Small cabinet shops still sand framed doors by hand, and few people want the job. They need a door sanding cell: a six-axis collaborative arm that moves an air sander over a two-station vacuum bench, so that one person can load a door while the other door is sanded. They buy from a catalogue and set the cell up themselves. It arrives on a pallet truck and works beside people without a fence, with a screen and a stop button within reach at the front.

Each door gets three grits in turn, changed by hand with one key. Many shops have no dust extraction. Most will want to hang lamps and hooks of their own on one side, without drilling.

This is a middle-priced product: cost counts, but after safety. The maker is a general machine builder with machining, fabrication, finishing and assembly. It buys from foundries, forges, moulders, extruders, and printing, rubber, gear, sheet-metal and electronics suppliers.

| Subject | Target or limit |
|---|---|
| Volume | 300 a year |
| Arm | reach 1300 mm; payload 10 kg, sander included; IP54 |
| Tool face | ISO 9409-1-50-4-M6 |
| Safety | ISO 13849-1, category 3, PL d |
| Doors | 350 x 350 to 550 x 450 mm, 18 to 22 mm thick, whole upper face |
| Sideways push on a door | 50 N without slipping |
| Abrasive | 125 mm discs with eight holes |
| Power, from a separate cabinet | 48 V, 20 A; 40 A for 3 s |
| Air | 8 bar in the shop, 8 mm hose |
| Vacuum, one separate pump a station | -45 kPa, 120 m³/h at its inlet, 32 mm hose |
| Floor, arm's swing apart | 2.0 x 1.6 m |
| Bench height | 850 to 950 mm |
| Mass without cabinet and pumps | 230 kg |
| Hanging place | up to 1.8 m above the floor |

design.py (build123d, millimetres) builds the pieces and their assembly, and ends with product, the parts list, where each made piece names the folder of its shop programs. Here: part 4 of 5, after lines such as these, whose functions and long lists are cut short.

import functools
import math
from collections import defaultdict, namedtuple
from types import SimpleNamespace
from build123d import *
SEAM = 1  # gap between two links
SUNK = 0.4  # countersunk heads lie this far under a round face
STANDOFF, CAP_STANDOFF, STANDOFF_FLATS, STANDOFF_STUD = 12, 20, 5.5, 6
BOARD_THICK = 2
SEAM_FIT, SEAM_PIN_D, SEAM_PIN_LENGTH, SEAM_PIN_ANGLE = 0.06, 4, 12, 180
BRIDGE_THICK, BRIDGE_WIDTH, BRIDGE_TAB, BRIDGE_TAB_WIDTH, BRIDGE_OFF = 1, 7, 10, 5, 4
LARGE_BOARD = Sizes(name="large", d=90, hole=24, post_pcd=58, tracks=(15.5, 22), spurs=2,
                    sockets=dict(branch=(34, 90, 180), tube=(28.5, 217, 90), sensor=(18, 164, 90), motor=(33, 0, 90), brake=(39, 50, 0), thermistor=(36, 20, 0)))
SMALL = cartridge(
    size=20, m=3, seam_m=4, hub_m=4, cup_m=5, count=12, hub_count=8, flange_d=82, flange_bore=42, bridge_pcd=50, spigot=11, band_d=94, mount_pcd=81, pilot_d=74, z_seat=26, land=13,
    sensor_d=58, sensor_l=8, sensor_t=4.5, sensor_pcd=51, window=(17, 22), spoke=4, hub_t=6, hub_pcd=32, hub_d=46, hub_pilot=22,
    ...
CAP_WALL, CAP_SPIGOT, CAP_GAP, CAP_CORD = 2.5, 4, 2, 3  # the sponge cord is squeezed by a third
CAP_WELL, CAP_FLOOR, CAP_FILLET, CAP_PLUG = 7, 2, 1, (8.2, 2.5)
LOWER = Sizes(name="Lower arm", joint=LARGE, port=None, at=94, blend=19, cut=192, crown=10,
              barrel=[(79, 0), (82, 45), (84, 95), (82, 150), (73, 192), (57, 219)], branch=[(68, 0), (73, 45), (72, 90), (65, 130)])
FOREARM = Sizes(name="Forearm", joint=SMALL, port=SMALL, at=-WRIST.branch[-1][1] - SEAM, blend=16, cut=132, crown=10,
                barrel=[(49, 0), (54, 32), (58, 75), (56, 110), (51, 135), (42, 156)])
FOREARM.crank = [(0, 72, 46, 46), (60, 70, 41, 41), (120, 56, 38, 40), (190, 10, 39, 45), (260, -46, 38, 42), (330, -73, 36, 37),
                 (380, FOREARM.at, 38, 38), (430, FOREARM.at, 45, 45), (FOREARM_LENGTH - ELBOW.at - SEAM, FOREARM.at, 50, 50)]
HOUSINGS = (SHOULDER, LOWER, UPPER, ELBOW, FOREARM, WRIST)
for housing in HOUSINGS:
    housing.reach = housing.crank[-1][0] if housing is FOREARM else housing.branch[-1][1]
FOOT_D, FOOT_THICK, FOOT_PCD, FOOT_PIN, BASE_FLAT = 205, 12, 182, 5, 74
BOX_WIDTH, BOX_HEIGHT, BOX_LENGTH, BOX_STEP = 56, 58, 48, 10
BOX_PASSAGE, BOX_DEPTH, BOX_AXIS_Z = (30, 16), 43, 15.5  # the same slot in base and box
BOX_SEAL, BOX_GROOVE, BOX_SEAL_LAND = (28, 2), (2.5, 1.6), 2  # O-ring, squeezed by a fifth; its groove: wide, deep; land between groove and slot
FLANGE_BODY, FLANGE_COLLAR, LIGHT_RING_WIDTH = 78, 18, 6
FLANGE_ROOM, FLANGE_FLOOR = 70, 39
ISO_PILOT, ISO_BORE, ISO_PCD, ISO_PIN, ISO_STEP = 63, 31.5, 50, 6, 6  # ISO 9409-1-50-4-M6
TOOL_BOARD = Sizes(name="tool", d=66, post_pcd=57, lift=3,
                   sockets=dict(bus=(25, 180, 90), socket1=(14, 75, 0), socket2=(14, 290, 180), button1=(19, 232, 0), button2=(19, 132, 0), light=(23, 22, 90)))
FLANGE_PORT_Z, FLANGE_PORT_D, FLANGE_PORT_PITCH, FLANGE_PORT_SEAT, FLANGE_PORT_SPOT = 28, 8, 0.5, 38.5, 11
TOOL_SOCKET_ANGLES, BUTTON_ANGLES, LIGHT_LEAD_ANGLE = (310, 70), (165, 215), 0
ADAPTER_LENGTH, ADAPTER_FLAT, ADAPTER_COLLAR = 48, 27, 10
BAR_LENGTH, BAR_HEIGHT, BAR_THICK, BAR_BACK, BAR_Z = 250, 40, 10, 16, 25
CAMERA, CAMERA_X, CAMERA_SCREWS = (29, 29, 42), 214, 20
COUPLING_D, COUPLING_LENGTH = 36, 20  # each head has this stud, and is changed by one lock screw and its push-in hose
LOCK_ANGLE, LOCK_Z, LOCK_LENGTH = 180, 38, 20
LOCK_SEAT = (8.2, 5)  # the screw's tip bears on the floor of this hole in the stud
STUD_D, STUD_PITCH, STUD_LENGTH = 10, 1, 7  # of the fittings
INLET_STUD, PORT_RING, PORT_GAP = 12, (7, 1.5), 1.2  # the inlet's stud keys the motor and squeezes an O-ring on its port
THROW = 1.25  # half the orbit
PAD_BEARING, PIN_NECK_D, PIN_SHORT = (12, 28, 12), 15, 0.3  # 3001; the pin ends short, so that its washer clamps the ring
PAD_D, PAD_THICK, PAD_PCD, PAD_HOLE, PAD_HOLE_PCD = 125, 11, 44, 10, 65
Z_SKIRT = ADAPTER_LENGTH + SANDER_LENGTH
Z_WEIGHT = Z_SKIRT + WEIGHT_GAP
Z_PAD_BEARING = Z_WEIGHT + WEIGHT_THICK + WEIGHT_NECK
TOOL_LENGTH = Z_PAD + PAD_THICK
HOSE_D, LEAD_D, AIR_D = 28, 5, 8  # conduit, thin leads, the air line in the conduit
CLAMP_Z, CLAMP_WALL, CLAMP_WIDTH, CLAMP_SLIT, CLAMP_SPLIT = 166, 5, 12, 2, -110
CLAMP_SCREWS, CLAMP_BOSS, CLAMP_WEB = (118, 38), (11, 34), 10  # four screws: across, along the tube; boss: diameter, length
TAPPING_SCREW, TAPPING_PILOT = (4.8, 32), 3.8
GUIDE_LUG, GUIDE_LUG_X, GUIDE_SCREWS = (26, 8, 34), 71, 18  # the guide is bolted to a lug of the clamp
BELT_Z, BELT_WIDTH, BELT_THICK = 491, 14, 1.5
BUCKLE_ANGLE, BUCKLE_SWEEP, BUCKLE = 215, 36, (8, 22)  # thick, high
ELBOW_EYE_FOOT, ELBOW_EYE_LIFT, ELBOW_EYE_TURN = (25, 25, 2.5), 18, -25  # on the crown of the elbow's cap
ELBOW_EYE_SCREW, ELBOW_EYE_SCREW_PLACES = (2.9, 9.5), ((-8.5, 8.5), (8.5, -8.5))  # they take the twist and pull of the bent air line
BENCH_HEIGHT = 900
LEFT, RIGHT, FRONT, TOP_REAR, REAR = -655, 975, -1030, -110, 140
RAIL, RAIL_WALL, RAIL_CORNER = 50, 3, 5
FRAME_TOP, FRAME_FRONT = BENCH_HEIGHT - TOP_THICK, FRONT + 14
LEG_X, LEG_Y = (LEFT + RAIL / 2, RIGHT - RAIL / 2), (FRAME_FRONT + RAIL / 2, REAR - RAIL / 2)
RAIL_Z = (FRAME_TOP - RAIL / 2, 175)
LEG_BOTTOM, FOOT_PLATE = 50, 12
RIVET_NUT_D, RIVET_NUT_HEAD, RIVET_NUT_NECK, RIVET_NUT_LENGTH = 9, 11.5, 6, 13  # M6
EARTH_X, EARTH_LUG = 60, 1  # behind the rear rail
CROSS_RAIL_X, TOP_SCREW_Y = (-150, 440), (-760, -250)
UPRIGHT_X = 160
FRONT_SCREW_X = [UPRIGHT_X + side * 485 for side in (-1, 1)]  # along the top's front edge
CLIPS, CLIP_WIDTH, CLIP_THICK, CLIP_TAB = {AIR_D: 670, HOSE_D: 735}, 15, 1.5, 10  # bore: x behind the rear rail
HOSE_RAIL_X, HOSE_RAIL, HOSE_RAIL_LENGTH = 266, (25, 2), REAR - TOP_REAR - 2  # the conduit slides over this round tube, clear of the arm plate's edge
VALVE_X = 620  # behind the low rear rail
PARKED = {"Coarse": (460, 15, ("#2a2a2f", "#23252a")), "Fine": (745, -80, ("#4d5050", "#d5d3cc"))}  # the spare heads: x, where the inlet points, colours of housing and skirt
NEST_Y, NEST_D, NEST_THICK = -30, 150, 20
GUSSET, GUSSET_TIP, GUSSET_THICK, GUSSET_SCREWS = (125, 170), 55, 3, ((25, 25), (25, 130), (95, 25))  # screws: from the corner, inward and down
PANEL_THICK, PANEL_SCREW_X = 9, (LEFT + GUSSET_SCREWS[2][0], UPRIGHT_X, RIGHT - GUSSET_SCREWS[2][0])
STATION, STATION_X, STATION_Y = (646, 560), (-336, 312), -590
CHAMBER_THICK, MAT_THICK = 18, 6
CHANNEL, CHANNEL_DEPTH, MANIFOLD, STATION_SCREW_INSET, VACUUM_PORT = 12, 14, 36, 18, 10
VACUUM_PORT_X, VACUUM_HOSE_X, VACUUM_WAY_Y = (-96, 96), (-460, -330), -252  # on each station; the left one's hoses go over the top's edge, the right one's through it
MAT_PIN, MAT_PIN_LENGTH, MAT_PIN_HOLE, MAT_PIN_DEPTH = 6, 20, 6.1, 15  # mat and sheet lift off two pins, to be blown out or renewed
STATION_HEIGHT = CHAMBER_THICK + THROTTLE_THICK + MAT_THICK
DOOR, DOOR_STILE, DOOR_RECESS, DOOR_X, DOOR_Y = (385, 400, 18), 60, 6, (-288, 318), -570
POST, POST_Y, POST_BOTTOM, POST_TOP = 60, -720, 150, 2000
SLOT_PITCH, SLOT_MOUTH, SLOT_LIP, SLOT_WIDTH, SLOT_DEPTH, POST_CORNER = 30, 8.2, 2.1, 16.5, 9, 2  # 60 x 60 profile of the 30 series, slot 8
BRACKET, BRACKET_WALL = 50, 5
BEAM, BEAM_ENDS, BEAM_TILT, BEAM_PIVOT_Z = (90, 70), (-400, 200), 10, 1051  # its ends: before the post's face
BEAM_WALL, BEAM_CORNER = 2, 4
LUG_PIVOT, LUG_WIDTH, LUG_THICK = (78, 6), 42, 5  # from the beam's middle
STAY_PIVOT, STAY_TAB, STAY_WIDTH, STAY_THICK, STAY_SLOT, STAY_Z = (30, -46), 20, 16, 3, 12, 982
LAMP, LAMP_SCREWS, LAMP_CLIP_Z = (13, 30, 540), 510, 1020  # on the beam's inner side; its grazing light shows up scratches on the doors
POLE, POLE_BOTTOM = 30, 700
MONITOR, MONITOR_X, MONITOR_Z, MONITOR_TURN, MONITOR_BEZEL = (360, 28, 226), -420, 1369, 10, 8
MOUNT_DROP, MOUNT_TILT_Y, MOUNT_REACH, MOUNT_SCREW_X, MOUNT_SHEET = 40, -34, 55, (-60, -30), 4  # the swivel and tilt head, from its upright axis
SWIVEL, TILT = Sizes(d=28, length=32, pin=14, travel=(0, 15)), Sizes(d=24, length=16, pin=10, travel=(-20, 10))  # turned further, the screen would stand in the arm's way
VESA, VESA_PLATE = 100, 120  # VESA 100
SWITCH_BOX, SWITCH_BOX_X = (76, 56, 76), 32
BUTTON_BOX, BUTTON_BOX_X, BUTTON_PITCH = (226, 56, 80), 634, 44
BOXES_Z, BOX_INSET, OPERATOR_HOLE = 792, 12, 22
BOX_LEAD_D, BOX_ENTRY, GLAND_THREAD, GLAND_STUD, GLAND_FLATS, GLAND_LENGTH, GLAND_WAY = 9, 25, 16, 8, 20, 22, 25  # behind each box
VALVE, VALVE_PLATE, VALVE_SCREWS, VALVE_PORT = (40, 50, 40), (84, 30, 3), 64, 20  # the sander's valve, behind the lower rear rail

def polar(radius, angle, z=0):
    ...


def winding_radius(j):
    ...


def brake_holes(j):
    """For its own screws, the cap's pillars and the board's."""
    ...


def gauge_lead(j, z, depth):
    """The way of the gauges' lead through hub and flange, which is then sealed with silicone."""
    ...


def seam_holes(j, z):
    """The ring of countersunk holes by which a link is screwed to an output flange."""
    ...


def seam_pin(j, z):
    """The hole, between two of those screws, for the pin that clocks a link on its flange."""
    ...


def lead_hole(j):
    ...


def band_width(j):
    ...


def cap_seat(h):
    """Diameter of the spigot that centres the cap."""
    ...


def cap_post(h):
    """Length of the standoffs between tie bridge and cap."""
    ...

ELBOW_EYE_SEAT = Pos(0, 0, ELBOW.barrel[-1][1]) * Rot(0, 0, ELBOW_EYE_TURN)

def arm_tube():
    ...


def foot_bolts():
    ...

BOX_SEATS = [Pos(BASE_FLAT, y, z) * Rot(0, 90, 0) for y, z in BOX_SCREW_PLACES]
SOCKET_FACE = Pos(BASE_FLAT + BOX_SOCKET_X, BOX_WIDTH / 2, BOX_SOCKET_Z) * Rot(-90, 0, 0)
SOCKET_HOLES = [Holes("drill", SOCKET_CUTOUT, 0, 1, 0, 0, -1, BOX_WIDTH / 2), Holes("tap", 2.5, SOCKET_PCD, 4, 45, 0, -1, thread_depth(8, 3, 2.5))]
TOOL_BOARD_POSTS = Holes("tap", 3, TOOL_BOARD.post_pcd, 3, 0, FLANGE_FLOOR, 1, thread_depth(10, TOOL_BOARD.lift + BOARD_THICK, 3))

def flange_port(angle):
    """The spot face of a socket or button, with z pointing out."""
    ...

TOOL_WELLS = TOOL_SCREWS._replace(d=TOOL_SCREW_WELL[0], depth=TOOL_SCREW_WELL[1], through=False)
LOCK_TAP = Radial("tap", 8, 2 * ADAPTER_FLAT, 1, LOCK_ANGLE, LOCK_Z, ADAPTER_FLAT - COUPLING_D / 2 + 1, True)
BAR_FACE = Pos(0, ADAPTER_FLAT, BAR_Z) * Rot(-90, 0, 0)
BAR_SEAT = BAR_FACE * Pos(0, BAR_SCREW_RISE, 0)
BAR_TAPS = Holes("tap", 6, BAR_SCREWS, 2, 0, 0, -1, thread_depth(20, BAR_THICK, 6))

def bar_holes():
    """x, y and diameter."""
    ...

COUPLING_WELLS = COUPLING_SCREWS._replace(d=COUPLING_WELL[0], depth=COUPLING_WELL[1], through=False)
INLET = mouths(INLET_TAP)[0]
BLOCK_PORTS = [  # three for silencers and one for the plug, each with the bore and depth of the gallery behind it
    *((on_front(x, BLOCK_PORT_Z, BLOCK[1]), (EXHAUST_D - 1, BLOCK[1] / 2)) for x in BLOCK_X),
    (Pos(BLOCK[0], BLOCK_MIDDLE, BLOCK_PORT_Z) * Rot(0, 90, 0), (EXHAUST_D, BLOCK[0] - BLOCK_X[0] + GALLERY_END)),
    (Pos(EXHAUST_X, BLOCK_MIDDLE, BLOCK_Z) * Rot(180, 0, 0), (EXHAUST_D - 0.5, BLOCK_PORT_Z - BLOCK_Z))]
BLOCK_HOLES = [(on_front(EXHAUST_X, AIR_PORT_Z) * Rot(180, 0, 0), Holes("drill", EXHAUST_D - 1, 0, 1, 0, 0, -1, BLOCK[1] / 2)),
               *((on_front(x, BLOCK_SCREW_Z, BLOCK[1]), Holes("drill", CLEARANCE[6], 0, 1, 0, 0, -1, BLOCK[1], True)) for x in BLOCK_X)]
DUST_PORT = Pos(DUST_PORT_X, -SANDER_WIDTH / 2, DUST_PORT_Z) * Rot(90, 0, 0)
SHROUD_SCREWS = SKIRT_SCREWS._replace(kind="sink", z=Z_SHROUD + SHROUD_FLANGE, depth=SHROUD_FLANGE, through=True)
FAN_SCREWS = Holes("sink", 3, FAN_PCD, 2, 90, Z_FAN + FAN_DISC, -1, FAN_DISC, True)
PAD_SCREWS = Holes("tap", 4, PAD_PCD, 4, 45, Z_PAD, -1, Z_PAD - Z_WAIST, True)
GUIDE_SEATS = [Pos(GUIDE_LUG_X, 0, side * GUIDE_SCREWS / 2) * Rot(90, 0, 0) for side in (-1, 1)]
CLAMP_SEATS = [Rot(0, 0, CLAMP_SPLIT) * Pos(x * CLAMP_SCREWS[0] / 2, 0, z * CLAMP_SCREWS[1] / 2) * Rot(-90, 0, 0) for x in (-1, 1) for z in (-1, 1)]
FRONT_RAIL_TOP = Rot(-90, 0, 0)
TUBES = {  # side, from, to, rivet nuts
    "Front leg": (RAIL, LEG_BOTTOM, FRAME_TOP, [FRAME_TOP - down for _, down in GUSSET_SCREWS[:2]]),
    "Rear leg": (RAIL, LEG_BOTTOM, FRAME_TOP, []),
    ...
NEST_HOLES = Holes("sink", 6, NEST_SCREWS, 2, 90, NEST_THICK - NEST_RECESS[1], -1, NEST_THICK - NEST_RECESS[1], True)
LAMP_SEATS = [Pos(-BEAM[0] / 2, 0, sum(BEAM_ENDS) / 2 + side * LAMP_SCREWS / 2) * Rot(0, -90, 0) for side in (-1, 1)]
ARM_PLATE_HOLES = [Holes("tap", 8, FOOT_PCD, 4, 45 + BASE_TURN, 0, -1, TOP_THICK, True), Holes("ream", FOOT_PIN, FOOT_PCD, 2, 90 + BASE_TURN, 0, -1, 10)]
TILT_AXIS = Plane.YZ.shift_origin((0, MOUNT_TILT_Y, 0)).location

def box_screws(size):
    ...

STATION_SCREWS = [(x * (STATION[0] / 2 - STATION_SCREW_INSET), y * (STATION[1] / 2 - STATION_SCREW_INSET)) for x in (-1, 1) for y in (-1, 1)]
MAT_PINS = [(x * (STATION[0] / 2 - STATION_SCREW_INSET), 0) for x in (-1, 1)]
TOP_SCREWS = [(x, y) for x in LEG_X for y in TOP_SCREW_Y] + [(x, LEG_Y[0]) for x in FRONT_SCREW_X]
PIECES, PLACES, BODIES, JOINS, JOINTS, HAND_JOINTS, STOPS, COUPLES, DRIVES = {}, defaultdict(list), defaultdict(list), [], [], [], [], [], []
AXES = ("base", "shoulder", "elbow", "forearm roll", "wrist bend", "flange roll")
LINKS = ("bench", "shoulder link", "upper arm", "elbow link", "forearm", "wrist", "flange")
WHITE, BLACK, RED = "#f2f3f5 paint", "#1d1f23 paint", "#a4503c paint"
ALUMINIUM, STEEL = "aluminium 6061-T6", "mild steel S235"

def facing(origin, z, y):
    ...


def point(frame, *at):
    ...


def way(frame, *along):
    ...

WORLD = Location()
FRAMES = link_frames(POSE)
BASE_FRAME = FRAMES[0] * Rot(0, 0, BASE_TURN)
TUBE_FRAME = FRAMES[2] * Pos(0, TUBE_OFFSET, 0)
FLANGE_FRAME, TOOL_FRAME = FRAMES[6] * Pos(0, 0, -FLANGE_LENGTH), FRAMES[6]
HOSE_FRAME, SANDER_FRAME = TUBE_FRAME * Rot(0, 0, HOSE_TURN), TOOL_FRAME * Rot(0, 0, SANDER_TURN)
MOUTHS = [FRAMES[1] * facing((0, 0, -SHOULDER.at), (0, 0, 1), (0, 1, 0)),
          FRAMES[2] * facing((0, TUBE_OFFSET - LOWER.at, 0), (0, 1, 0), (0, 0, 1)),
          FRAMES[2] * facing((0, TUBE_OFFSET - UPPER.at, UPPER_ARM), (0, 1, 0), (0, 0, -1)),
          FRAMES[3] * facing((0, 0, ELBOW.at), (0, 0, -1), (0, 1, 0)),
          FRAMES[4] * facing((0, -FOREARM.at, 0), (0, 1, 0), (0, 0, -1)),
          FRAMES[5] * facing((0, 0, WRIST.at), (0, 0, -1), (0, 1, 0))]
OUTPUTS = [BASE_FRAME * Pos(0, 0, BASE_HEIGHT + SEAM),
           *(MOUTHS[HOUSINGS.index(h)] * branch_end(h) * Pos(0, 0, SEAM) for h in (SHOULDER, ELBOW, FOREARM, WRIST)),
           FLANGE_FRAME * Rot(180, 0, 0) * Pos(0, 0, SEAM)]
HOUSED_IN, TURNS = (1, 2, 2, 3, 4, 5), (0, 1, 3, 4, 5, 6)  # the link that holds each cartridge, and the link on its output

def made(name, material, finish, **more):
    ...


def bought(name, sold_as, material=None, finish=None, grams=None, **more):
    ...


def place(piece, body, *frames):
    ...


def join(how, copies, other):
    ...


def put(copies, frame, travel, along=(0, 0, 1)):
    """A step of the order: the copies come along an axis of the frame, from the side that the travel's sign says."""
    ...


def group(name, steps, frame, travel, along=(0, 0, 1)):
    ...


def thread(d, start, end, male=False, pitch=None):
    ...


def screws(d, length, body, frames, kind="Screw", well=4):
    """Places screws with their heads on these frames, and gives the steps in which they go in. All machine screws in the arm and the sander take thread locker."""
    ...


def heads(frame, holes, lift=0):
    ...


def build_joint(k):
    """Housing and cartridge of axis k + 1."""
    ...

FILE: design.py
def close_seam(k):
    """The pin and the ring of screws into the output flange of axis k + 1, and the band over them, which is stretched on, not pressed"""
    j, out, body = HOUSINGS[k].joint, OUTPUTS[k], LINKS[TURNS[k]]
    link = [("Base", "Shoulder housing", "Elbow housing", "Forearm housing", "Wrist housing", "Tool flange")[k] + "-1"]
    hole = heads(out, seam_pin(j, j.z_radial), -SUNK - SEAM_PIN_LENGTH)[0]
    pin = place(bought("Seam pin", f"pull-out dowel pin ISO 8735, {SEAM_PIN_D} m6 x {SEAM_PIN_LENGTH}", "hardened steel", "ground steel", 1), body, hole)
    band = place(made(f"Seam band {j.size}", "silicone", "#d9dbdf rubber"), body, out * Pos(0, 0, -SEAM - band_width(j)))
    return [put(join("press", pin, link), hole, 20), *screws(j.seam_m, j.screws["radial"], body, heads(out, seam_holes(j, j.z_radial), -SUNK), "Countersunk screw"),
            {"put": join("press", band, link), "in_place": "opened"}]


def close_cap(c):
    h, bore = c.h, cap_seat(c.h)
    seal = place(bought(f"Cap seal {bore}", f"ring of closed-cell silicone sponge cord, {bore} x {CAP_CORD}", "silicone foam", "#d9dbdf rubber", 1), c.body, c.at * Pos(0, 0, h.cut + CAP_GAP / 2))
    cap = place(made(f"{h.name} cap", "PC-ABS", "#f2f3f5 plastic"), c.body, c.at)
    posts = brake_holes(c.j)[1]
    plugs = join("press", place(bought("Cap plug", "push-in sealing plug for a screw well", "silicone", "#f2f3f5 rubber", 0.1), c.body, *heads(c.at, posts._replace(z=h.barrel[-1][1]))), cap)
    return [put(seal, c.at, 70), put(cap, c.at, 70), *screws(3, 8, c.body, heads(c.at, posts, CAP_STANDOFF + BRIDGE_THICK + cap_post(h) + CAP_FLOOR), well=30), put(plugs, c.at, 10)]


def upright(y):
    """A frame on a wall that faces the viewer: x to the right, y up, z toward the viewer."""
    return Pos(0, y, 0) * Rot(90, 0, 0)


PANEL_FACE = upright(FRAME_FRONT - PANEL_THICK)
MOUNT_FRAME = Pos(MONITOR_X, LEG_Y[0], MONITOR_Z)
KNUCKLE_FRAME = MOUNT_FRAME * Rot(0, 0, MONITOR_TURN)
MONITOR_BACK = KNUCKLE_FRAME * upright(-MOUNT_REACH)
POST_SLOT = upright(POST_Y - POST / 2) * Pos(RIGHT + (POST - SLOT_PITCH) / 2, 0, 0)
BEAM_FRAME = POST_SLOT * Pos(0, BEAM_PIVOT_Z, 0) * Rot(0, 0, BEAM_TILT) * Pos(-LUG_PIVOT[0], -LUG_PIVOT[1], 0)
STAY_SPAN = (POST_SLOT * Pos(0, STAY_Z, 0)).position - (BEAM_FRAME * Pos(*STAY_PIVOT, 0)).position
LAMP_FRAME = BEAM_FRAME * LAMP_SEATS[0] * Pos(LAMP_SCREWS / 2, 0, 0)
LAMP_CLIP = Pos(RIGHT + (POST + SLOT_PITCH) / 2, POST_Y + POST / 2, LAMP_CLIP_Z) * Rot(-90, 0, 0)
SUCTION_SEATS = [Pos(x, STATION_Y, BENCH_HEIGHT + CHAMBER_THICK - CHANNEL_DEPTH) for x in STATION_X]
VACUUM_PORTS = [Pos(middle + x, STATION_Y + STATION[1] / 2, BENCH_HEIGHT + CHAMBER_THICK / 2) * Rot(-90, 0, 0) for middle in STATION_X for x in VACUUM_PORT_X]
EARTH_POINT = Pos(EARTH_X, REAR, RAIL_Z[0]) * Rot(-90, 0, 0)
VALVE_SEAT = Pos(VALVE_X, REAR, RAIL_Z[1]) * Rot(-90, 0, 0)
CLIP_SEATS = {LEAD_D: LAMP_CLIP * Rot(0, 0, 110), **{bore: Pos(x, REAR, RAIL_Z[0]) * Rot(-90, 0, 0) for bore, x in CLIPS.items()}}


def rivet_nuts(seats, copy):
    nut = bought("Rivet nut M6", "blind rivet nut M6, countersunk head", "steel", "zinc steel", 3.5, threads=[thread(6, (0, 0, -RIVET_NUT_NECK), (0, 0, -RIVET_NUT_LENGTH))])
    return put(join("crimp", place(nut, "bench", *seats), [copy]), seats[0], 20)


def hose_clip(bore, length):
    seat = CLIP_SEATS[bore]
    clip = place(bought(f"Hose clip {bore}", f"rubber-lined P-clip {bore} mm", "steel", "zinc steel", bore), "bench", seat)
    return [put(clip, seat, 20), *screws(6, length, "bench", [seat * Pos(0, 0, 2 * CLIP_THICK)])]


def build_post():
    """Its nuts slide in from above: two for the brackets, two for the light beam, one for the clip of its lead."""
    at = Pos(RIGHT + POST / 2, POST_Y, 0)
    post = place(made("Post", "aluminium 6063-T6", "black anodised"), "bench", at)
    nut = bought("Hammer nut M6", "hammer nut for profile 30, slot 8, M6, steel", "mild steel", "zinc steel", 3.2, threads=[thread(6, (0, 0, 1.6), (0, 0, -4.2))])
    seats = [*(POST_SLOT * Pos(0, z, 0) for z in (*RAIL_Z, STAY_Z, BEAM_PIVOT_Z)), LAMP_CLIP]
    nuts = place(nut, "bench", *(seat * Pos(0, 0, -SLOT_LIP) * Rot(0, 0, 90) for seat in seats))
    caps = place(bought("Post cap", "end cap for 60 x 60 profile", "PA6", "black plastic", 16), "bench", at * Pos(0, 0, POST_TOP), at * Pos(0, 0, POST_BOTTOM) * Rot(180, 0, 0))
    join("press", caps, post)
    return [*group("post", [put(post, WORLD, 1), put(nuts, WORLD, POST_TOP - POST_BOTTOM), put(caps[:1], WORLD, 20), put(caps[1:], WORLD, -20)], WORLD, 70, (1, 0, 0)),
            *screws(6, 12, "bench", [POST_SLOT * Pos(0, z, BRACKET_WALL) for z in RAIL_Z]), *hose_clip(LEAD_D, 10)]


def build_beam():
    at, pivot = BEAM_FRAME, BEAM_FRAME * Pos(*STAY_PIVOT, 0)
    beam = place(made("Light beam", STEEL, RED), "bench", at)
    ends = place(made("Beam end", STEEL, RED), "bench", at * Pos(0, 0, BEAM_ENDS[0] - BEAM_WALL), at * Pos(0, 0, BEAM_ENDS[1]))
    lug = place(made("Beam lug", STEEL, RED), "bench", at * Pos(*LUG_PIVOT, 0))
    tab = place(made("Stay tab", STEEL, RED), "bench", pivot * Pos(0, 0, -LUG_THICK) * Rot(0, 0, -90))
    join("weld", ends + lug + tab, beam)  # MIG
    stay = place(made("Beam stay", STEEL, "zinc steel"), "bench", pivot * Rot(0, 0, math.degrees(math.atan2(STAY_SPAN.Z, STAY_SPAN.X)) - BEAM_TILT))
    lamp = place(bought("Lamp", "LED light bar 540 mm, 24 V 10 W, IP67", "aluminium", "#f4f4ee plastic", 320), "bench", LAMP_FRAME)
    steps = [put(beam, at, 1), put(ends[:1], at, -20), put(ends[1:], at, 20), put(lug, at, 20, (1, 0, 0)), put(tab, at, -20, (0, 1, 0)), rivet_nuts([at * seat for seat in LAMP_SEATS], beam[0]),
             put(lamp, LAMP_FRAME, 20), *screws(6, 25, "bench", [at * seat * Pos(0, 0, LAMP[0]) for seat in LAMP_SEATS])]
    return [*group("light beam", steps, at, 40), *screws(6, 12, "bench", [at * Pos(*LUG_PIVOT, LUG_THICK)]), put(stay, at, 20),
            *screws(6, 10, "bench", [pivot * Pos(0, 0, STAY_THICK), POST_SLOT * Pos(0, STAY_Z, STAY_THICK)])]


def build_monitor():
    sold_as = "VESA 100 swivel and tilt head with two torque hinges, 4 N m, swivel stopped at 0 and 15 degrees"
    foot, knuckle, plate = (place(bought(name, sold_as, "steel", "black paint", grams), body, at) for name, grams, body, at in (
        ("Monitor mount foot", 190, "bench", MOUNT_FRAME), ("Monitor mount knuckle", 170, "monitor knuckle", KNUCKLE_FRAME), ("Monitor mount plate", 480, "monitor", KNUCKLE_FRAME)))
    for name, on, moves, at, travel, pair in (("monitor swivel", "bench", "monitor knuckle", MOUNT_FRAME, [turn - MONITOR_TURN for turn in SWIVEL.travel], foot + knuckle),
                                              ("monitor tilt", "monitor knuckle", "monitor", KNUCKLE_FRAME * TILT_AXIS, list(TILT.travel), knuckle + plate)):
        HAND_JOINTS.append({"name": name, "type": "hinge", "on": on, "moves": moves, "at": point(at, 0, 0, 0), "axis": way(at, 0, 0, 1), "range": travel, "holds_by": pair})
        STOPS.extend({"joint": name, "at": limit, "between": pair} for limit in travel)
    sold_as = "15.6 inch touch monitor, 12 V 18 W, VESA 100"
    corners = [(x * VESA / 2, y * VESA / 2) for x in (-1, 1) for y in (-1, 1)]
    monitor = place(bought("Monitor", sold_as, "ABS", "black plastic", 2200, threads=[thread(4, (x, y, 0), (x, y, 9)) for x, y in corners]), "monitor", MONITOR_BACK)
    screen = place(bought("Monitor screen", sold_as, "glass", "#a9cdea plastic", 400), "monitor", MONITOR_BACK)
    return [put(foot + knuckle + plate, WORLD, 40), *screws(6, 16, "bench", [MOUNT_FRAME * Pos(x, 0, MOUNT_SHEET - MOUNT_DROP) for x in MOUNT_SCREW_X]),
            put(monitor + screen, MONITOR_BACK, 40), *screws(4, 10, "monitor", [MONITOR_BACK * Pos(x, y, -MOUNT_SHEET) * Rot(180, 0, 0) for x, y in corners])]

def build_bench():
    def tubes(name, *frames):
        return place(made(name, STEEL, BLACK), "bench", *frames)

    standing, across, sideways, forward = Rot(90, 0, 90), Rot(0, 0, 90), (1, 0, 0), (0, 1, 0)
    front_legs = tubes("Front leg", *(Pos(x, LEG_Y[0], 0) * standing for x in LEG_X))
    rear_legs = tubes("Rear leg", *(Pos(x, LEG_Y[1], 0) * standing for x in LEG_X))
    front_rails = [tubes(name, Pos(0, LEG_Y[0], z) * Rot(90, 0, 0))[0] for name, z in zip(("Front rail", "Low front rail"), RAIL_Z)]
    rear_rails = [tubes(name, Pos(0, LEG_Y[1], z) * Rot(-90, 0, 0))[0] for name, z in zip(("Rear rail", "Low rear rail"), RAIL_Z)]
    mid_rail = tubes("Long rail", Pos(0, TOP_REAR, RAIL_Z[0]))[0]
    sides, low_sides = (tubes(name, *(Pos(x, 0, z) * across for x in LEG_X)) for name, z in zip(("Side rail", "Low side rail"), RAIL_Z))
    cross = tubes("Cross rail", *(Pos(x, 0, RAIL_Z[0]) * across for x in CROSS_RAIL_X))
    hose_rail = tubes("Hose rail", Pos(HOSE_RAIL_X, REAR, FRAME_TOP + HOSE_RAIL[0] / 2) * Rot(90, 0, 0))
    nest_rails = tubes("Nest rail", *(Pos(x, 0, RAIL_Z[0]) * across for x, _, _ in PARKED.values()))
    middle = tubes("Upright", Pos(UPRIGHT_X, LEG_Y[0], 0) * standing)
    pole = tubes("Monitor pole", Pos(LEFT - POLE / 2, LEG_Y[0], 0) * standing)
    arm = tubes("Monitor arm", Pos(0, LEG_Y[0], MONITOR_Z - MOUNT_DROP - POLE / 2))
    soles = tubes("Foot plate", *(Pos(x, y, LEG_BOTTOM - FOOT_PLATE) for y in LEG_Y for x in LEG_X))
    brackets = tubes("Post bracket", *(Pos(RIGHT, POST_Y - POST / 2, z) * Rot(0, 0, -90) for z in RAIL_Z))
    seat = tubes("Arm plate", FRAMES[0])
    for rails, ends in ((front_rails, front_legs), (rear_rails, rear_legs), ([mid_rail], sides), (cross, [front_rails[0], mid_rail]), (middle, front_rails), (seat + hose_rail + nest_rails, [rear_rails[0], mid_rail]),
                        (brackets[:1], sides[1:]), (brackets[1:], low_sides[1:]), (pole, front_legs[:1]), (arm, pole),
                        *(([sides[k], low_sides[k]], [front_legs[k], rear_legs[k]]) for k in (0, 1)), *(([sole], [leg]) for sole, leg in zip(soles, front_legs + rear_legs))):
        for end in ends:
            join("weld", rails, [end])  # MIG
    feet = place(bought("Levelling foot", "levelling foot M12 x 52, base 60", "steel with a rubber sole", "zinc steel", 180, threads=[thread(12, (0, 0, 18), (0, 0, LEG_BOTTOM + 20), True)]),
                 "bench", *(Pos(x, y, 0) for y in LEG_Y for x in LEG_X))
    steps = [put(front_legs[:1], WORLD, 1), put(front_rails, WORLD, 60, sideways), put(front_legs[1:], WORLD, 60, sideways), put(middle, WORLD, -80, forward),
             put(sides + low_sides + cross, WORLD, 60, forward), put([mid_rail], WORLD, 80), put(rear_legs, WORLD, 60, forward), put(rear_rails, WORLD, 80, forward),
             put(soles, WORLD, -20), put(hose_rail + nest_rails, WORLD, 60), put(seat, WORLD, 40), put(brackets, WORLD, 40, sideways),
             put(pole, WORLD, -40, sideways), put(arm, WORLD, 40, sideways)]
    for foot, at in zip(feet, PLACES["Levelling foot"]):
        nut = place(bought("Lock nut M12", "ISO4035 M12"), "bench", at * Pos(0, 0, LEG_BOTTOM - FOOT_PLATE - 6))
        steps += group(foot.lower(), [put([foot], WORLD, 1), put(nut, WORLD, 45)], WORLD, -40)

    walls = [(name, side, holes, WORLD) for name, (side, _, _, holes) in TUBES.items() if holes] + [("Front rail", RAIL, FRONT_SCREW_X, FRONT_RAIL_TOP)]
    for name, side, holes, wall in walls:
        for k, at in enumerate((frame * wall for frame in PLACES[name]), 1):
            steps.append(rivet_nuts([at * Pos(x, 0, side / 2) for x in holes], f"{name}-{k}"))
    for copy in rear_legs + pole + arm:
        name, number = copy.split("-")
        side, near, far, _ = TUBES[name]
        for x, turn in [(far, 90)] + [(near, -90)] * (copy in pole):
            seat = PLACES[name][int(number) - 1] * Pos(x, 0, 0) * Rot(0, turn, 0)
            steps.append(put(join("press", place(bought(f"Tube plug {side}", f"ribbed insert for {side} mm square tube", "LDPE", "black plastic", side / 4), "bench", seat), [copy]), seat, 20))
    for seat in (PLACES["Hose rail"][0] * end for end in (Rot(180, 0, 0), Pos(0, 0, HOSE_RAIL_LENGTH))):
        steps.append(put(join("press", place(bought("Tube plug 25", "ribbed insert for 25 mm round tube", "LDPE", "black plastic", 3), "bench", seat), hose_rail), seat, 20))
    steps += screws(6, 16, "bench", [EARTH_POINT * Pos(0, 0, EARTH_LUG)])
    for bore in CLIPS:
        steps += hose_clip(bore, 16)
    valve = place(bought("Air valve", "3/2 solenoid dump valve on its bracket, shut and venting without current, for 8 mm hose, 24 V 2 W", "aluminium", "#8a8c96 paint", 280), "bench", VALVE_SEAT)
    steps += [put(valve, VALVE_SEAT, 20), *screws(6, 16, "bench", [VALVE_SEAT * Pos(side * VALVE_SCREWS / 2, 0, VALVE_PLATE[2]) for side in (-1, 1)])]
    steps += [put(place(made("Bench top", "MDF", "#e4e3e1 paint"), "bench", Pos(0, 0, FRAME_TOP)), WORLD, 60),
              *screws(6, 30, "bench", [Pos(x, y, BENCH_HEIGHT) for x, y in TOP_SCREWS], "Countersunk screw")]
    panels = [place(made(name, "MDF", "#a89a7c paint"), "bench", upright(FRAME_FRONT))[0] for name in ("Left panel", "Right panel")]
    gussets = tubes("Gusset", PANEL_FACE * Pos(LEFT, FRAME_TOP, 0), PANEL_FACE * Pos(RIGHT, FRAME_TOP, GUSSET_THICK) * Rot(0, 180, 0))
    corners = [(edge + inward * x, FRAME_TOP - down) for edge, inward in ((LEFT, 1), (RIGHT, -1)) for x, down in GUSSET_SCREWS]
    others = [(x, z) for x in PANEL_SCREW_X for z in RAIL_Z if (x, z) not in corners]
    steps += [put(panels, PANEL_FACE, 40), put(gussets + tubes("Panel strip", PANEL_FACE * Pos(UPRIGHT_X, 0, 0)), PANEL_FACE, 40),
              *screws(6, 25, "bench", [PANEL_FACE * Pos(x, z, GUSSET_THICK * ((x, z) in corners or x == UPRIGHT_X)) for x, z in corners + others])]

    chambers = place(made("Vacuum chamber", "MDF", "#35373a paint"), "bench", *(Pos(x, STATION_Y, BENCH_HEIGHT) for x in STATION_X))
    sheets = place(made("Throttle sheet", "aluminium 5052-H32", "aluminium"), "bench", *(Pos(x, STATION_Y, BENCH_HEIGHT + CHAMBER_THICK) for x in STATION_X))
    mats = place(made("Vacuum mat", "rubber EPDM", "#8d8f93 rubber"), "bench", *(Pos(x, STATION_Y, BENCH_HEIGHT + STATION_HEIGHT - MAT_THICK) for x in STATION_X))
    nipples = place(bought("Vacuum fitting", "push-in cartridge fitting for 10 mm hose", "brass", "nickel", 18), "bench", *VACUUM_PORTS)
    spigots = place(bought("Suction spigot", "flanged hose spigot 32 mm", "PVC", "grey plastic", 18), "bench", *SUCTION_SEATS)
    for k, (chamber, sheet, mat, middle) in enumerate(zip(chambers, sheets, mats, STATION_X)):
        face = Pos(middle, STATION_Y, BENCH_HEIGHT + CHAMBER_THICK)
        pins = place(bought(f"Dowel {MAT_PIN}x{MAT_PIN_LENGTH}", f"ISO2338 {MAT_PIN}x{MAT_PIN_LENGTH}"), "bench", *(face * Pos(x, y, -MAT_PIN_DEPTH) for x, y in MAT_PINS))
        steps += [*group(f"station {k + 1}", [put([chamber], WORLD, 1), put(join("glue", pins + [spigots[k]], [chamber]), WORLD, 80), put(join("glue", nipples[2 * k:2 * k + 2], [chamber]), WORLD, 20, forward)], WORLD, 60),
                  *screws(4, 30, "bench", [face * Pos(x, y, 0) for x, y in STATION_SCREWS], "Wood screw"), put(join("rests", [sheet], [chamber]), WORLD, 30), put(join("rests", [mat], [sheet]), WORLD, 30)]
    steps += build_post() + build_beam() + build_monitor()

    switch, station = "enclosed rotary main switch, 2 poles, 250 V 20 A", "control station with three push buttons and a two-channel emergency stop, 24 V"
    knob = place(bought("Switch knob", switch, "PA6", "black plastic", 30), "bench", PANEL_FACE * Pos(SWITCH_BOX_X, BOXES_Z, SWITCH_BOX[1]))
    *spots, last = (PANEL_FACE * Pos(BUTTON_BOX_X + (k - 1.5) * BUTTON_PITCH, BOXES_Z, BUTTON_BOX[1]) for k in range(4))
    buttons = place(bought("Push button", station, "PA6", "black plastic", 25), "bench", *spots) + place(bought("Stop button", station, "PA6", "#c0281e plastic", 45), "bench", last)
    for name, sold_as, size, x, grams, operators in (("Switch box", switch, SWITCH_BOX, SWITCH_BOX_X, 190, knob), ("Button box", station, BUTTON_BOX, BUTTON_BOX_X, 380, buttons)):
        back = PANEL_FACE * Pos(x, BOXES_Z, 0)
        threads = [thread(GLAND_THREAD, (0, 0, 0), (0, 0, GLAND_STUD + 3)), *(thread(4, (*p, 0), (*p, 9)) for p in box_screws(size))]
        box = place(bought(name, sold_as, "PC", "#e6e8ea plastic", grams, threads=threads), "bench", back)
        gland = place(bought("Cable gland", "cable gland M16 x 1.5 with strain relief, for 5 to 10 mm, IP68", "PA6", "grey plastic", 7, threads=[thread(GLAND_THREAD, (0, 0, 0), (0, 0, -GLAND_STUD), True)]),
                      "bench", back * Rot(180, 0, 0))
        steps += [*group(name.lower(), [put(box + operators, back, 1), put(gland, back, -15)], back, 40), *screws(4, 16, "bench", [back * Pos(*p, -PANEL_THICK) * Rot(180, 0, 0) for p in box_screws(size)])]
    return steps


def diamond_pin(d, length):
    return bought(f"Diamond pin {d}x{length}", f"diamond locating pin {d} x {length}, hardened and ground", "steel", "ground steel", round(d * d * length / 200, 1))


def build_base():
    at, side = BASE_FRAME, BASE_FRAME * SOCKET_FACE
    first, second = heads(FRAMES[0], ARM_PLATE_HOLES[1], -10)
    pins = place(bought(f"Dowel {FOOT_PIN}x20", f"ISO2338 {FOOT_PIN}x20"), "bench", first) + place(diamond_pin(FOOT_PIN, 20), "bench", second * Rot(0, 0, ARM_PLATE_HOLES[1].start))
    join("press", pins, ["Arm plate-1"])
    socket = place(bought("Base socket", "M23 hybrid flange socket with its flange seal, IP67, 4 power and 4 signal pins, earthed shell, 30 A", "zinc", "nickel", 45, threads=[thread(23, (0, 0, 8), (0, 0, 20), True)]), "bench", side)
    plug = place(bought("Base plug", "M23 hybrid cable plug, 30 A", "zinc", "#2b2d30 plastic", 110, threads=[thread(23, (0, 0, 8), (0, 0, 20))]), "bench", side)
    foot = place(made("Base", ALUMINIUM, "#b4b7bb paint"), "bench", at)
    groove = at * facing((BASE_FLAT + BOX_GROOVE[1] / 2, 0, BOX_AXIS_Z), (1, 0, 0), (0, 0, 1))
    seal = place(bought("Box seal", "O-ring {} x {}, NBR".format(*BOX_SEAL), "rubber NBR", "black rubber", 0.4), "bench", groove)
    box = [put(socket, side, 1), put(place(made("Connector box", ALUMINIUM, "#6f7173 paint"), "bench", at), side, -20), *screws(2.5, 8, "bench", heads(side, SOCKET_HOLES[1], 3)), put(seal, groove, -10)]
    return [put(pins, at, 20), put(foot, at, 40), *screws(8, 25, "bench", heads(at, foot_bolts())), *group("shoulder link", BUILT[0].steps, OUTPUTS[0], 60), *close_seam(0),
            *group("connector box", box, at, 150, (1, 0, 0)), *screws(4, 55, "bench", [at * seat * Pos(0, 0, BOX_LENGTH) for seat in BOX_SEATS]), put(plug, side, 25)]


TOOL_BOARD_FRAME = FLANGE_FRAME * Pos(0, 0, FLANGE_FLOOR - TOOL_BOARD.lift) * Rot(180, 0, 0)


def build_flange():
    at = FLANGE_FRAME
    body = place(made("Tool flange", ALUMINIUM, "aluminium"), "flange", at)
    steps = [put(body, at, 1), put(place(bought("Board spacer", "nylon spacer sleeve 3.2 x 6 x 3", "PA6", "white plastic", 0.1), "flange", *heads(at, TOOL_BOARD_POSTS)), at, -50),
             put(place(made("Tool board", "FR4", "green"), "flange", TOOL_BOARD_FRAME), at, -50), *screws(3, 10, "flange", heads(at, TOOL_BOARD_POSTS, TOOL_BOARD.lift + BOARD_THICK))]
    stud = [thread(FLANGE_PORT_D, (0, 0, 0), (0, 0, -7), True, FLANGE_PORT_PITCH)]
    socket = bought("Tool socket", "M8 screw-in panel socket with its seal, 8 pins, 30 V 1.5 A", "brass", "#3a3c40 plastic", 6, threads=stud)
    button = bought("Teach button", "screw-in push button with its seal, 8 mm, 24 V 0.1 A", "stainless steel", "stainless steel", 4, threads=stud)
    for piece, angle in zip((socket, socket, button, button), TOOL_SOCKET_ANGLES + BUTTON_ANGLES):
        steps.append(put(place(piece, "flange", at * flange_port(angle)), at * flange_port(angle), 15))
    light = bought("Light ring", f"LED status ring in silicone, for a {SMALL.band_d} mm seat, {LIGHT_RING_WIDTH} wide, 24 V 1 W", "silicone", "#ffffff plastic", 6)
    steps.append({"put": join("press", place(light, "flange", at * Pos(0, 0, FLANGE_COLLAR - LIGHT_RING_WIDTH)), body), "in_place": "opened"})  # stretched on
    return [*group("flange unit", steps, at, 40), *close_seam(5)]


def build_head(at, label="", colour="#8a8c96", skirt="#ecebe8", bodies=("bench",) * 3):
    """A sanding head, as a group of the order. The colour of its housing tells its grit."""
    fixed, turning, orbiting = bodies
    pin, named = at * Pos(THROW, 0, 0), lambda name: f"{label} {name}".strip()
    housing = place(made(named("sander housing").capitalize(), ALUMINIUM, f"{colour} paint", folder="sander_housing"), fixed, at)
    sold_as = "drop-in air vane motor 64 x 28, 6 bar, 200 W, 12000 rpm, spindle with a hexagon socket"
    motor = (place(bought("Air motor", sold_as, "steel", "grey steel", 260), fixed, at)
             + place(bought("Air motor spindle", sold_as, "steel", "bright steel", 38, threads=[thread(8, (0, 0, Z_WEIGHT), (0, 0, Z_WEIGHT + 8), True)]), turning, at))
    weight = place(made("Counterweight", "steel C45", "blackened steel"), turning, at)
    carrier = place(made("Pad carrier", "phenolic laminate", "#9a4f34 plastic"), orbiting, pin)
    sold_as = "sealed double-row ball bearing 3001, {} x {} x {}".format(*PAD_BEARING)
    bearing = (join("press", place(bought("Pad bearing inner ring", sold_as, "bearing steel", "ground steel", 13), turning, pin * Pos(0, 0, Z_PAD_BEARING)), weight)
               + join("press", place(bought("Pad bearing outer ring", sold_as, "bearing steel", "ground steel", 19), orbiting, pin * Pos(0, 0, Z_PAD_BEARING)), carrier))
    under = pin * Pos(0, 0, Z_PAD_BEARING + PAD_BEARING[2])
    chamber = place(made(named("dust skirt").capitalize(), "PA6-GF30", f"{skirt} plastic", folder="dust_skirt"), fixed, at)
    box = place(bought("Dust box", "sander's dust box with a pleated filter and a soft neck, for a 19 mm spigot", "TPE", "#3a3c40 plastic", 55), fixed, at)

    def fitting(name, sold_as, material, finish, grams, port, stud=STUD_LENGTH):
        piece = bought(name, sold_as, material, finish, grams, threads=[thread(STUD_D, (0, 0, 0), (0, 0, -stud), True, STUD_PITCH)])
        return put(place(piece, fixed, at * port), at * port, 20)

    *vents, (gallery, _) = BLOCK_PORTS
    exhaust = [put(place(made("Exhaust block", ALUMINIUM, "aluminium"), fixed, at), at, 1), fitting("Gallery plug", "blanking plug M10 x 1", "PA6", "black plastic", 2, gallery),
               *(fitting("Silencer", "exhaust silencer M10 x 1", "PA6", "black plastic", 6, port) for port, _ in vents)]
    eccentric = [put(weight, at, 1), put(place(made("Dust fan", "PA6-GF30", "#23252a plastic"), turning, at), at, 25), *screws(3, 8, turning, heads(at, FAN_SCREWS, -SUNK), "Countersunk screw", 8)]
    steps = [put(housing, at, 1), put(place(made("Coupling stud", "steel C45", "blackened steel"), fixed, at), at, -20),
             *screws(4, 25, fixed, heads(at, COUPLING_WELLS, -COUPLING_WELLS.depth), well=8), put(motor, at, 40),
             put(place(bought("Port seal", "ORING {}x{}".format(*PORT_RING)), fixed, at * INLET * Pos(0, 0, -INLET_STUD - PORT_GAP / 2)), at * INLET, 20),
             fitting("Air inlet", "long push-in fitting M10 x 1 for 8 mm hose", "brass", "#2b2d30 plastic", 28, INLET, INLET_STUD),
             put(chamber, at, 30), *group(named("eccentric"), eccentric, at, 30), put(place(made("Fan shroud", "PA6-GF30", "#8a4630 plastic"), fixed, at), at, 30),
             *screws(4, 35, fixed, heads(at, SHROUD_SCREWS, -SUNK), "Countersunk screw"), *group(named("pad carrier"), [put(carrier, at, 1), put(bearing, at, 30)], at, 25),
             put(place(bought("Pin washer", "large washer ISO 7093 M5", "steel", "zinc steel", 1.2), turning, under), at, 25), *screws(5, 8, turning, [under * Pos(0, 0, 1)], well=30),
             put(place(made("Pad spacer", ALUMINIUM, "aluminium"), orbiting, pin), at, 20),
             put(place(bought("Sanding pad", "hook-and-loop sanding pad 125 mm, 8 dust holes, with its abrasive disc", "polyurethane on a GRP plate", "#eadfc4 plastic", 95), orbiting, pin), at, 20),
             *screws(4, 12, orbiting, heads(pin, PAD_SCREWS, 4), well=PAD_THICK),
             *group(named("exhaust"), exhaust, at, 20, (0, 1, 0)), *screws(6, 35, fixed, [at * seat for seat, _ in BLOCK_HOLES[1:]]), put(join("press", box, chamber), at * DUST_PORT, 25)]
    return group(named("sander"), steps, at, -30 if fixed == "bench" else 30)


def build_sander():
    at, pin, bar = TOOL_FRAME, SANDER_FRAME * Pos(THROW, 0, 0), TOOL_FRAME * BAR_FACE
    adapter = place(made("Tool adapter", ALUMINIUM, "black anodised"), "flange", at)
    dowel = join("press", place(diamond_pin(ISO_PIN, 12), "flange", at * Pos(-ISO_PCD / 2, 0, 6) * Rot(180, 0, 0)), adapter)
    camera = bought("Camera", "smart camera 29 x 29 with lens and WLAN, 24 V 4 W, M8 lead", "aluminium", "black paint", 130,
                    threads=[thread(3, (0, y, 0), (0, y, 7)) for y in (-CAMERA_SCREWS / 2, CAMERA_SCREWS / 2)])
    JOINTS.append({"name": "sander", "type": "hinge", "on": "flange", "moves": "spindle", "at": point(at, 0, 0, Z_SKIRT), "axis": way(at, 0, 0, 1)})
    JOINTS.append({"name": "pad", "type": "hinge", "on": "spindle", "moves": "pad", "at": point(pin, 0, 0, Z_PAD_BEARING), "axis": way(at, 0, 0, 1)})
    DRIVES.append({"joint": "sander", "by": ["Air motor-1", "Air motor spindle-1"], "rated": 0.3, "peak": 0.5, "speed": 72000})
    return [*group("adapter", [put(adapter, at, 1), put(dowel, at, -15)], at, 20), *screws(6, 45, "flange", heads(at, TOOL_WELLS, -TOOL_WELLS.depth), well=TOOL_WELLS.depth + 2),
            put(place(made("Camera bar", ALUMINIUM, "black anodised"), "flange", bar), bar, 20), *screws(6, 20, "flange", heads(at * BAR_SEAT, BAR_TAPS, BAR_THICK)),
            put(place(camera, "flange", bar * Pos(CAMERA_X, 0, BAR_THICK)), bar, 20), *screws(3, 16, "flange", [bar * Pos(x, y, 0) * Rot(180, 0, 0) for x, y, _ in bar_holes()[2:]]),
            *build_head(SANDER_FRAME, bodies=("flange", "spindle", "pad")), *screws(8, LOCK_LENGTH, "flange", heads(at, LOCK_TAP, COUPLING_D / 2 - LOCK_SEAT[1] + LOCK_LENGTH - ADAPTER_FLAT))]


def park_heads():
    steps = []
    for label, (x, turn, colours) in PARKED.items():
        seat = Pos(x, NEST_Y, FRAME_TOP)
        dish = place(made("Nest", "acetal (POM)", "black plastic"), "bench", seat)
        steps += [put(dish, WORLD, 30), *screws(6, 25, "bench", heads(seat, NEST_HOLES, -SUNK), "Countersunk screw", 10),
                  *build_head(seat * Pos(0, 0, NEST_HOLES.z + TOOL_LENGTH) * Rot(0, 0, turn) * Rot(180, 0, 0) * Pos(-THROW, 0, 0), label.lower(), *colours)]
        join("rests", [f"Sanding pad-{len(PLACES['Sanding pad'])}"], dish)
    return steps


def build_upper_arm():
    """The tube is screwed to both spigots; retaining compound takes up their play and seals them."""
    at = TUBE_FRAME * Pos(0, 0, LOWER.reach)
    tube = place(made("Arm tube", ALUMINIUM, "aluminium"), "upper arm", at)
    low, high = (screws(4, 12, "upper arm", heads(at, holes, -SUNK), "Countersunk screw") for holes in arm_tube()[1])
    for c in BUILT[1:3]:
        join("glue", tube, c.shell)
    return group("upper arm", [*BUILT[2].steps, put(tube, at, -50), *high], at, 50) + low


def build_hose_bands():
    low, high, tube = HOSE_FRAME * Pos(0, 0, CLAMP_Z), HOSE_FRAME * Pos(0, 0, BELT_Z), ["Arm tube-1"]

    def printed(name, at):
        return place(made(name, "PA12", "#23252a plastic"), "upper arm", at)

    bolts, nuts = ([low * seat * Rot(turn, 0, 0) * Pos(0, 0, GUIDE_LUG[1]) for seat in GUIDE_SEATS] for turn in (0, 180))
    clamp = [*(put(join("clamp", printed(f"Lower hose band {half} half", low), tube), low, 60, polar(1, CLAMP_SPLIT + 90 * side)) for half, side in (("outer", 1), ("inner", -1))),
             *screws(*TAPPING_SCREW, "upper arm", [low * seat * Pos(0, 0, CLAMP_BOSS[1] / 2) for seat in CLAMP_SEATS], "Tapping screw"), put(printed("Hose guide", low), low, 40, (1, 0, 0)),
             *screws(5, 25, "upper arm", bolts), put(place(bought("Lock nut M5", "ISO7040 M5"), "upper arm", *nuts), nuts[0], 12)]
    saddle = printed("Hose saddle", high)
    sold_as = "cinch strap 14 x 450 with a cam buckle"
    strap = place(bought("Hose strap", sold_as, "fabric", "black fabric", 7), "upper arm", high)
    buckle = place(bought("Strap buckle", sold_as, "zinc", "#8b8e88 paint", 14), "upper arm", high)
    join("tie", strap, saddle)
    return [*clamp, put(saddle, high, 30, (0, 1, 0)), put(buckle, high, 20, polar(1, BUCKLE_ANGLE)), {"put": join("tie", strap, tube), "in_place": "tied"}]


ORDER = build_bench()
BUILT = [build_joint(k) for k in range(6)]
ORDER += build_base()
ORDER += group("lower housing", BUILT[1].steps, OUTPUTS[1], 60) + close_seam(1) + build_upper_arm()
for k in (3, 4, 5):
    ORDER += group(LINKS[k], BUILT[k].steps, OUTPUTS[k - 1], -50) + close_seam(k - 1)
ORDER += build_flange()
for built in BUILT:
    ORDER += close_cap(built)
ORDER += build_sander() + build_hose_bands() + park_heads()
STRAP = [place(bought(name, "hook-and-loop strap 12 mm with a hose eye and a cord cleat", material, finish, grams), "forearm", MOUTHS[4])[0]
         for name, material, finish, grams in (("Forearm strap", "fabric", "#eceef2 fabric", 8), ("Cord cleat", "PA6", "black plastic", 6), ("Hose eye", "PA6", "white plastic", 1))]
join("tie", STRAP[:1], BUILT[4].shell)
ORDER.append({"put": STRAP, "in_place": "tied"})
ELBOW_CROWN = MOUTHS[3] * ELBOW_EYE_SEAT
ELBOW_EYE = place(bought("Elbow hose eye", "screw-on stand-off for 8 mm hose", "PA6", "white plastic", 3), "elbow link", ELBOW_CROWN)
ORDER += [put(ELBOW_EYE, ELBOW_CROWN, 20), *screws(*ELBOW_EYE_SCREW, "elbow link", [ELBOW_CROWN * Pos(x, y, ELBOW_EYE_FOOT[2]) for x, y in ELBOW_EYE_SCREW_PLACES], "Tapping screw")]
DOORS = place(bought("Door", "framed cabinet door 385 x 400, the work", "maple", "maple", 1500, prop=True), "bench", *(Pos(x, DOOR_Y, BENCH_HEIGHT + STATION_HEIGHT) for x in DOOR_X))
JOINS += [[door, f"Vacuum mat-{k + 1}", "rests"] for k, door in enumerate(DOORS)]
ORDER.append(put(DOORS, WORLD, 40))

# ================================================================ wiring
# The controller stands in a cabinet of its own. The stop button works both channels of its safety relay, which opens SAFE A, SAFE B, the air valve's
# supply and the 48 V contactors. Without SAFE A no bridge can switch, and without SAFE B every brake closes, whatever the bus or a processor does.
# A chopper (52 V, 2 ohms) lies on the arm's side of the contactors, and takes the braking energy during a stop too; each drive has a 54 V suppressor.
# Rail    source                     rating             fuse            feeds
# 48 V    cabinet, by the M23 plug   20 A, 40 for 3 s   20 A            the drives of axes 1 to 3: four AWG20 a pole, beside a CAN pair
# 48 V    spur of the elbow's drive  12 A               15 A, its F1    the drives of axes 4 to 6: three AWG22 a pole, each in a contact of its own
# 48 V    spur of the last drive     1.2 A              2 A, its F1     tool board
# SAFE A  safety relay, 48 V         0.2 A              1.5 A           a 12 V step-down on each drive, for its gate drivers alone; channel B switches it
# SAFE B  safety relay, 48 V         1.2 A              2 A             the six brake coils; by a diode, the processors while the 48 V is off
# 24 V    safety relay and an output 0.1 A              1 A             air valve: without current it shuts off the 6 bar and vents the sander's hose
# 3.3 V   a step-down a channel      0.2 A                              its processor, CAN, encoder heads and half of the torque sensor
# 24 V    step-down on tool board    2 A, 3 peak        1.1 A PTC each  both M8 tool sockets, light ring
# At rated torque and top speed axes 1 and 2 draw 15 A each, axis 3 10 A and each wrist axis 3.5 A; the controller plans moves within the supply.
# Force, speed and position are watched by two channels in each joint (category 3). Either stops the bridge and closes the brake by itself;
# each reports with its own count and checksum, and the cabinet opens the safety relay when the reports differ or one is missing.
# To free a trapped person, a hold-to-run button on the cabinet gives SAFE B alone: the chosen brake lifts in pulses, and the arm is pushed away by hand.
# With no power at all the link is propped, its cap comes off, and the brake's two release screws are turned in through the board.
# Earth: the arm by the shell of the M23 socket, the bench frame by a wire and screw of its own.
# Load                 driver or input                        cable
# motor                bridge Q1 to Q6, shunts in two phases  its own three leads, to J4
# brake                Q7 and Q8 in series, read back         its own two leads, to J5
# winding thermistor   channel A                              its own two leads, beside the motor's, to J6
# three encoder heads  SSI; U10 alone is channel B's          soldered under the drive
# torque sensor        RS-485, a line to each channel         its own eight leads through the joint's tube, to J3
# buttons, light       tool board                             their own leads, to J4, J5 and J6
# camera               second tool socket: 24 V and trigger     M8 lead along its bar; its data go by WLAN
# stop button, switch, monitor, lamp (24 V, 0.4 A, fuse 1 A), air valve: to the cabinet, each by its own cable.
# Each station has a claw pump of its own, with a dust filter (120 m3/h at its inlet, regulated to -45 kPa), so that one holds its door while the other is bare.
# Both pumps stand by the cabinet, and their hoses go on the 32 mm spigots. Of a station's two thin hoses,
# one goes to a vacuum switch that holds up the sanding; the other brings the puff of air that frees the door and clears the throttles.
HARNESSES = []
BUS_AMPS = (20, 20, 12, 8.2, 4.7, 1.2)  # through each joint
BUS_WIRES = {"large": (4, "AWG20"), "small": (3, "AWG22"), "tool": (1, "AWG22")}  # to each kind of board: wires a pole, size
MOTOR_WIRE = {32: ("AWG12", 2.9), 25: ("AWG16", 2.1), 20: ("AWG20", 1.4)}
SIGNALS = {"CANH": ("yellow", 0.05), "CANL": ("green", 0.05), "SAFE_A": ("violet", 0.2), "SAFE_B": ("blue", 1.2)}
SENSOR_NETS = {"orange": "+3V3", "white": "GAUGE_A_P", "grey": "GAUGE_A_N", "brown": "GND", "red": "+3V3_B", "yellow": "GAUGE_B_P", "green": "GAUGE_B_N", "black": "GND"}
TOOL_NETS = ["+48V", "GND", "CANH", "CANL"]
SOCKET_NETS = ["+48V", "+48V", "GND", "GND", *SIGNALS]  # the M23 socket
PLUG_TOP = 18  # wires leave a bus plug this far over the board
TIE = (0, 1.2, 7)  # the middle of the bundle, beside the tab of a bridge
BASE_PLUGS = BASE_FRAME * Pos(BASE_FLAT - 1, 0, BOX_AXIS_Z)  # the inline pair lies in the base's slot


def bus_nets(board, spur=False):
    """Pin by pin, on a drive's socket. The one toward the tube has further pins in each row for a fused spur, so that each wire has a contact of its own."""
    count = BUS_WIRES[board.name][0]
    return [net for pole, *signals in (("+48V", "CANH", "SAFE_A"), ("GND", "CANL", "SAFE_B")) for net in [pole] * count + signals + ["SPUR"] * board.spurs * spur]


def spot(frame, at, along, key="along", **more):
    return {"at": point(frame, *at), key: way(frame, *along), **more}


def end(copy, by, frame, at, out, **more):
    return {**({"on": copy} if copy else {}), "by": by, **spot(frame, at, out, "out", **more)}


def plug(c, ref, **more):
    return {"board": c.board[0], "ref": ref, **more}


def points(frame, *rows):
    return [point(frame, *row) for row in rows]


def harness(name, ends, runs, **more):
    """Each 0 in a run takes the harness's next cut length."""
    lengths = iter(CUT_LENGTHS.get(name, ()))
    for run in runs:
        via = run["via"] if isinstance(run, dict) else run
        via[:] = [next(lengths, 0) if step == 0 else step for step in via]
    HARNESSES.append({"name": name, "ends": ends, "runs": runs, **more})


def bus_wires(a, a_nets, b, b_nets, size, amps, plus="+48V"):
    """A fine-stranded wire to each pin of b, spurs apart. plus: the net of a that feeds it."""
    def pins(nets, net):
        return [n for n, name in enumerate(nets, 1) if name == net]

    wires = []
    for net, (colour, load) in {"+48V": ("red", amps), "GND": ("black", amps), **SIGNALS}.items():
        source = plus if net == "+48V" else net
        starts, ends = pins(a_nets, source), pins(b_nets, net)
        wires += [[net if source == net else f"{source}>{net}", f"{a}.{starts[n % len(starts)]}", f"{b}.{pin}", f"{'AWG26' if net in SIGNALS else size} {colour} PTFE flex", load / len(ends)]
                  for n, pin in enumerate(ends)]
    return wires


def beside_board(c):
    """Radius at which wires pass between a drive and its housing."""
    return c.j.board.d / 2 + (7 if c.j.board is LARGE_BOARD else 3.2)


def over_the_edge(c, use, rise):
    """Up past the edge of a drive, and over to one of its plugs."""
    radius, angle, _ = c.j.board.sockets[use]
    r, z = beside_board(c), c.j.z_top
    return points(c.at, polar(r, angle, z - 3), polar(r, angle, z + rise), polar((r + radius) / 2, angle, z + rise + (r - radius) / 2 + 1))


def from_branch(c):
    crank = [(0, y, z) for y, z, _, _ in FOREARM.crank[6:1:-1]] if c.h is FOREARM else []
    z = FOREARM.crank[0][1] if crank else c.h.at
    return points(c.at, *crank, (0, beside_board(c) + 5, z + 8)) + over_the_edge(c, "branch", PLUG_TOP)


def wire_joint(k):
    """The bus is threaded through the joint's tube before it gets its housings. It is tied on both sides of the joint, and twists between the ties, clear of the tube's rims."""
    c, axis = BUILT[k], AXES[k].capitalize()
    j, fitted, large = c.j, f"@{AXES[k]} cartridge", c.j.board is LARGE_BOARD
    gauge, across = MOTOR_WIRE[j.size]
    leads = c.at * Rot(0, 0, lead_hole(j).start) * Pos(winding_radius(j), 0, j.z_leads) * Rot(0, 90, 0)
    to_drive = [] if large else over_the_edge(c, "motor", PLUG_TOP)
    pins = {p: point(leads, *polar(0.6 * across, 120 * n)) for n, p in enumerate("UVW")} | {f"T{n}": point(leads, *polar(0.6 * across + 0.5, 120 * n - 180)) for n in (1, 2)}
    harness(f"{axis} motor", {"motor": end(c.windings[0], "lead", leads, (0, 0, 0), (0, 0, 1), pins=pins), "drive": plug(c, "J4", fitted_in_place=True), "heat": plug(c, "J6", fitted_in_place=True)},
            [["motor", 0, "fork"], ["fork", 0, *to_drive, "drive"], ["fork", 0, *over_the_edge(c, "thermistor", 8), "heat"]], after=fitted,
            holds={"fork": spot(c.at, polar(beside_board(c) + 3 * large, lead_hole(j).start, j.z_brake + 6), (0, 0, 1))},
            wires=[[p, f"motor.{p}", f"drive.{3 - n}", f"{gauge} {colour} PTFE", j.amps] for n, (p, colour) in enumerate(zip("UVW", ("red", "white", "black")))]
            + [[net, f"motor.T{n}", f"heat.{n}", "AWG28 yellow PTFE", 0.001] for n, net in enumerate(("WINDING_HEAT", "GND"), 1)])
    angle = j.board.sockets["brake"][1]
    harness(f"{axis} brake", {"coil": end(c.brake[0], "lead", c.at, polar(j.brake_d / 2, angle, j.z_back - 3), polar(1, angle)), "drive": plug(c, "J5")},
            [["coil", 0, *over_the_edge(c, "brake", 8), "drive"]], after=fitted,
            wires=[[net, f"coil.{n}", f"drive.{n}", "AWG26 blue silicone", 0.25] for n, net in enumerate(("SAFE_B", "BRAKE"), 1)])

    if k == 0:
        board, far = LARGE_BOARD, base_plug("Base-1", -1, "Base lead.plug")
        onward = points(BASE_FRAME, (-10, 6, 11), (-18, 22, 12), (0, 34, 13), (22, 18, 15), (42, 2, BOX_AXIS_Z))  # slack, to draw the plug out of the slot
    elif k == 5:
        board, far = TOOL_BOARD, {"board": "Tool board-1", "ref": "J1", "fitted_in_place": True}
        onward = points(TOOL_BOARD_FRAME, (5, 7, 10), (14, 4, 8), (10, -4, 7), (-4, -1, 5))  # a loop, to plug it in before the flange goes on
    else:
        other = BUILT[0 if k == 1 else k + 1]
        board, far, onward = other.j.board, plug(other, "J1", fitted_in_place=True, after="@lower housing" if k == 1 else "@" + LINKS[k + 1]), from_branch(other)
    (radius, angle, _), sensor, outlet = j.board.sockets["tube"], j.board.sockets["sensor"], gauge_lead(j, j.z_web, 0)
    foil = c.out * Pos(polar(outlet.pcd / 2, outlet.start, j.z_spokes - 0.3))
    harness(f"{axis} bus", {"far": far, "drive": plug(c, "J2", fitted_in_place=True), "input": plug(c, "J3", fitted_in_place=True),
                            "gauge": end(c.foil[0], "lead", foil, (0, 0, 0), (0, 0, -1), pins={str(n + 1): point(foil, *polar(1.1, 45 * n)) for n in range(len(SENSOR_NETS))})},
            [["drive", 0, point(c.at, *polar(radius / 2, angle, j.z_top + PLUG_TOP + radius / 2 - 3)), "anchor"],
             ["input", 0, point(c.at, *polar(sensor[0] / 2, sensor[1], j.z_top + PLUG_TOP + 5)), "anchor"],
             {"via": ["anchor", 0, *points(c.at, (0, 0, j.z_stack), (0, 0, j.z_roller)), "tie"], "cover": "twisted"},
             {"via": ["tie", 0, *onward, "far"], "cover": "twisted"},
             ["gauge", 0, *points(c.out, polar(outlet.pcd / 2, outlet.start, j.z_flange), polar(outlet.pcd / 4, outlet.start, j.z_flange - BRIDGE_TAB - 4)), "tie"]],
            after=c.bridge[0], holds={"tie": spot(c.bridge_at, TIE, (0, 0, 1), tie=c.bridge[0]), "anchor": spot(c.anchor_at, TIE, (0, 0, 1), tie=c.anchor[0])},
            wires=bus_wires("drive", bus_nets(j.board, spur=True), "far", TOOL_NETS if k == 5 else bus_nets(board), BUS_WIRES[board.name][1], BUS_AMPS[k], "+48V" if board is j.board else "SPUR")
            + [[net, f"gauge.{n}", f"input.{n}", f"AWG30 {colour} silicone", 0.02] for n, (colour, net) in enumerate(SENSOR_NETS.items(), 1)])


def base_plug(copy, side, mates, **more):
    return end(copy, f"Micro-Fit 2x{len(bus_nets(LARGE_BOARD)) // 2}", BASE_PLUGS, (0, 0, 0), (side, 0, 0), row=way(BASE_PLUGS, 0, 1, 0), mates=mates, fitted_in_place=True, **more)
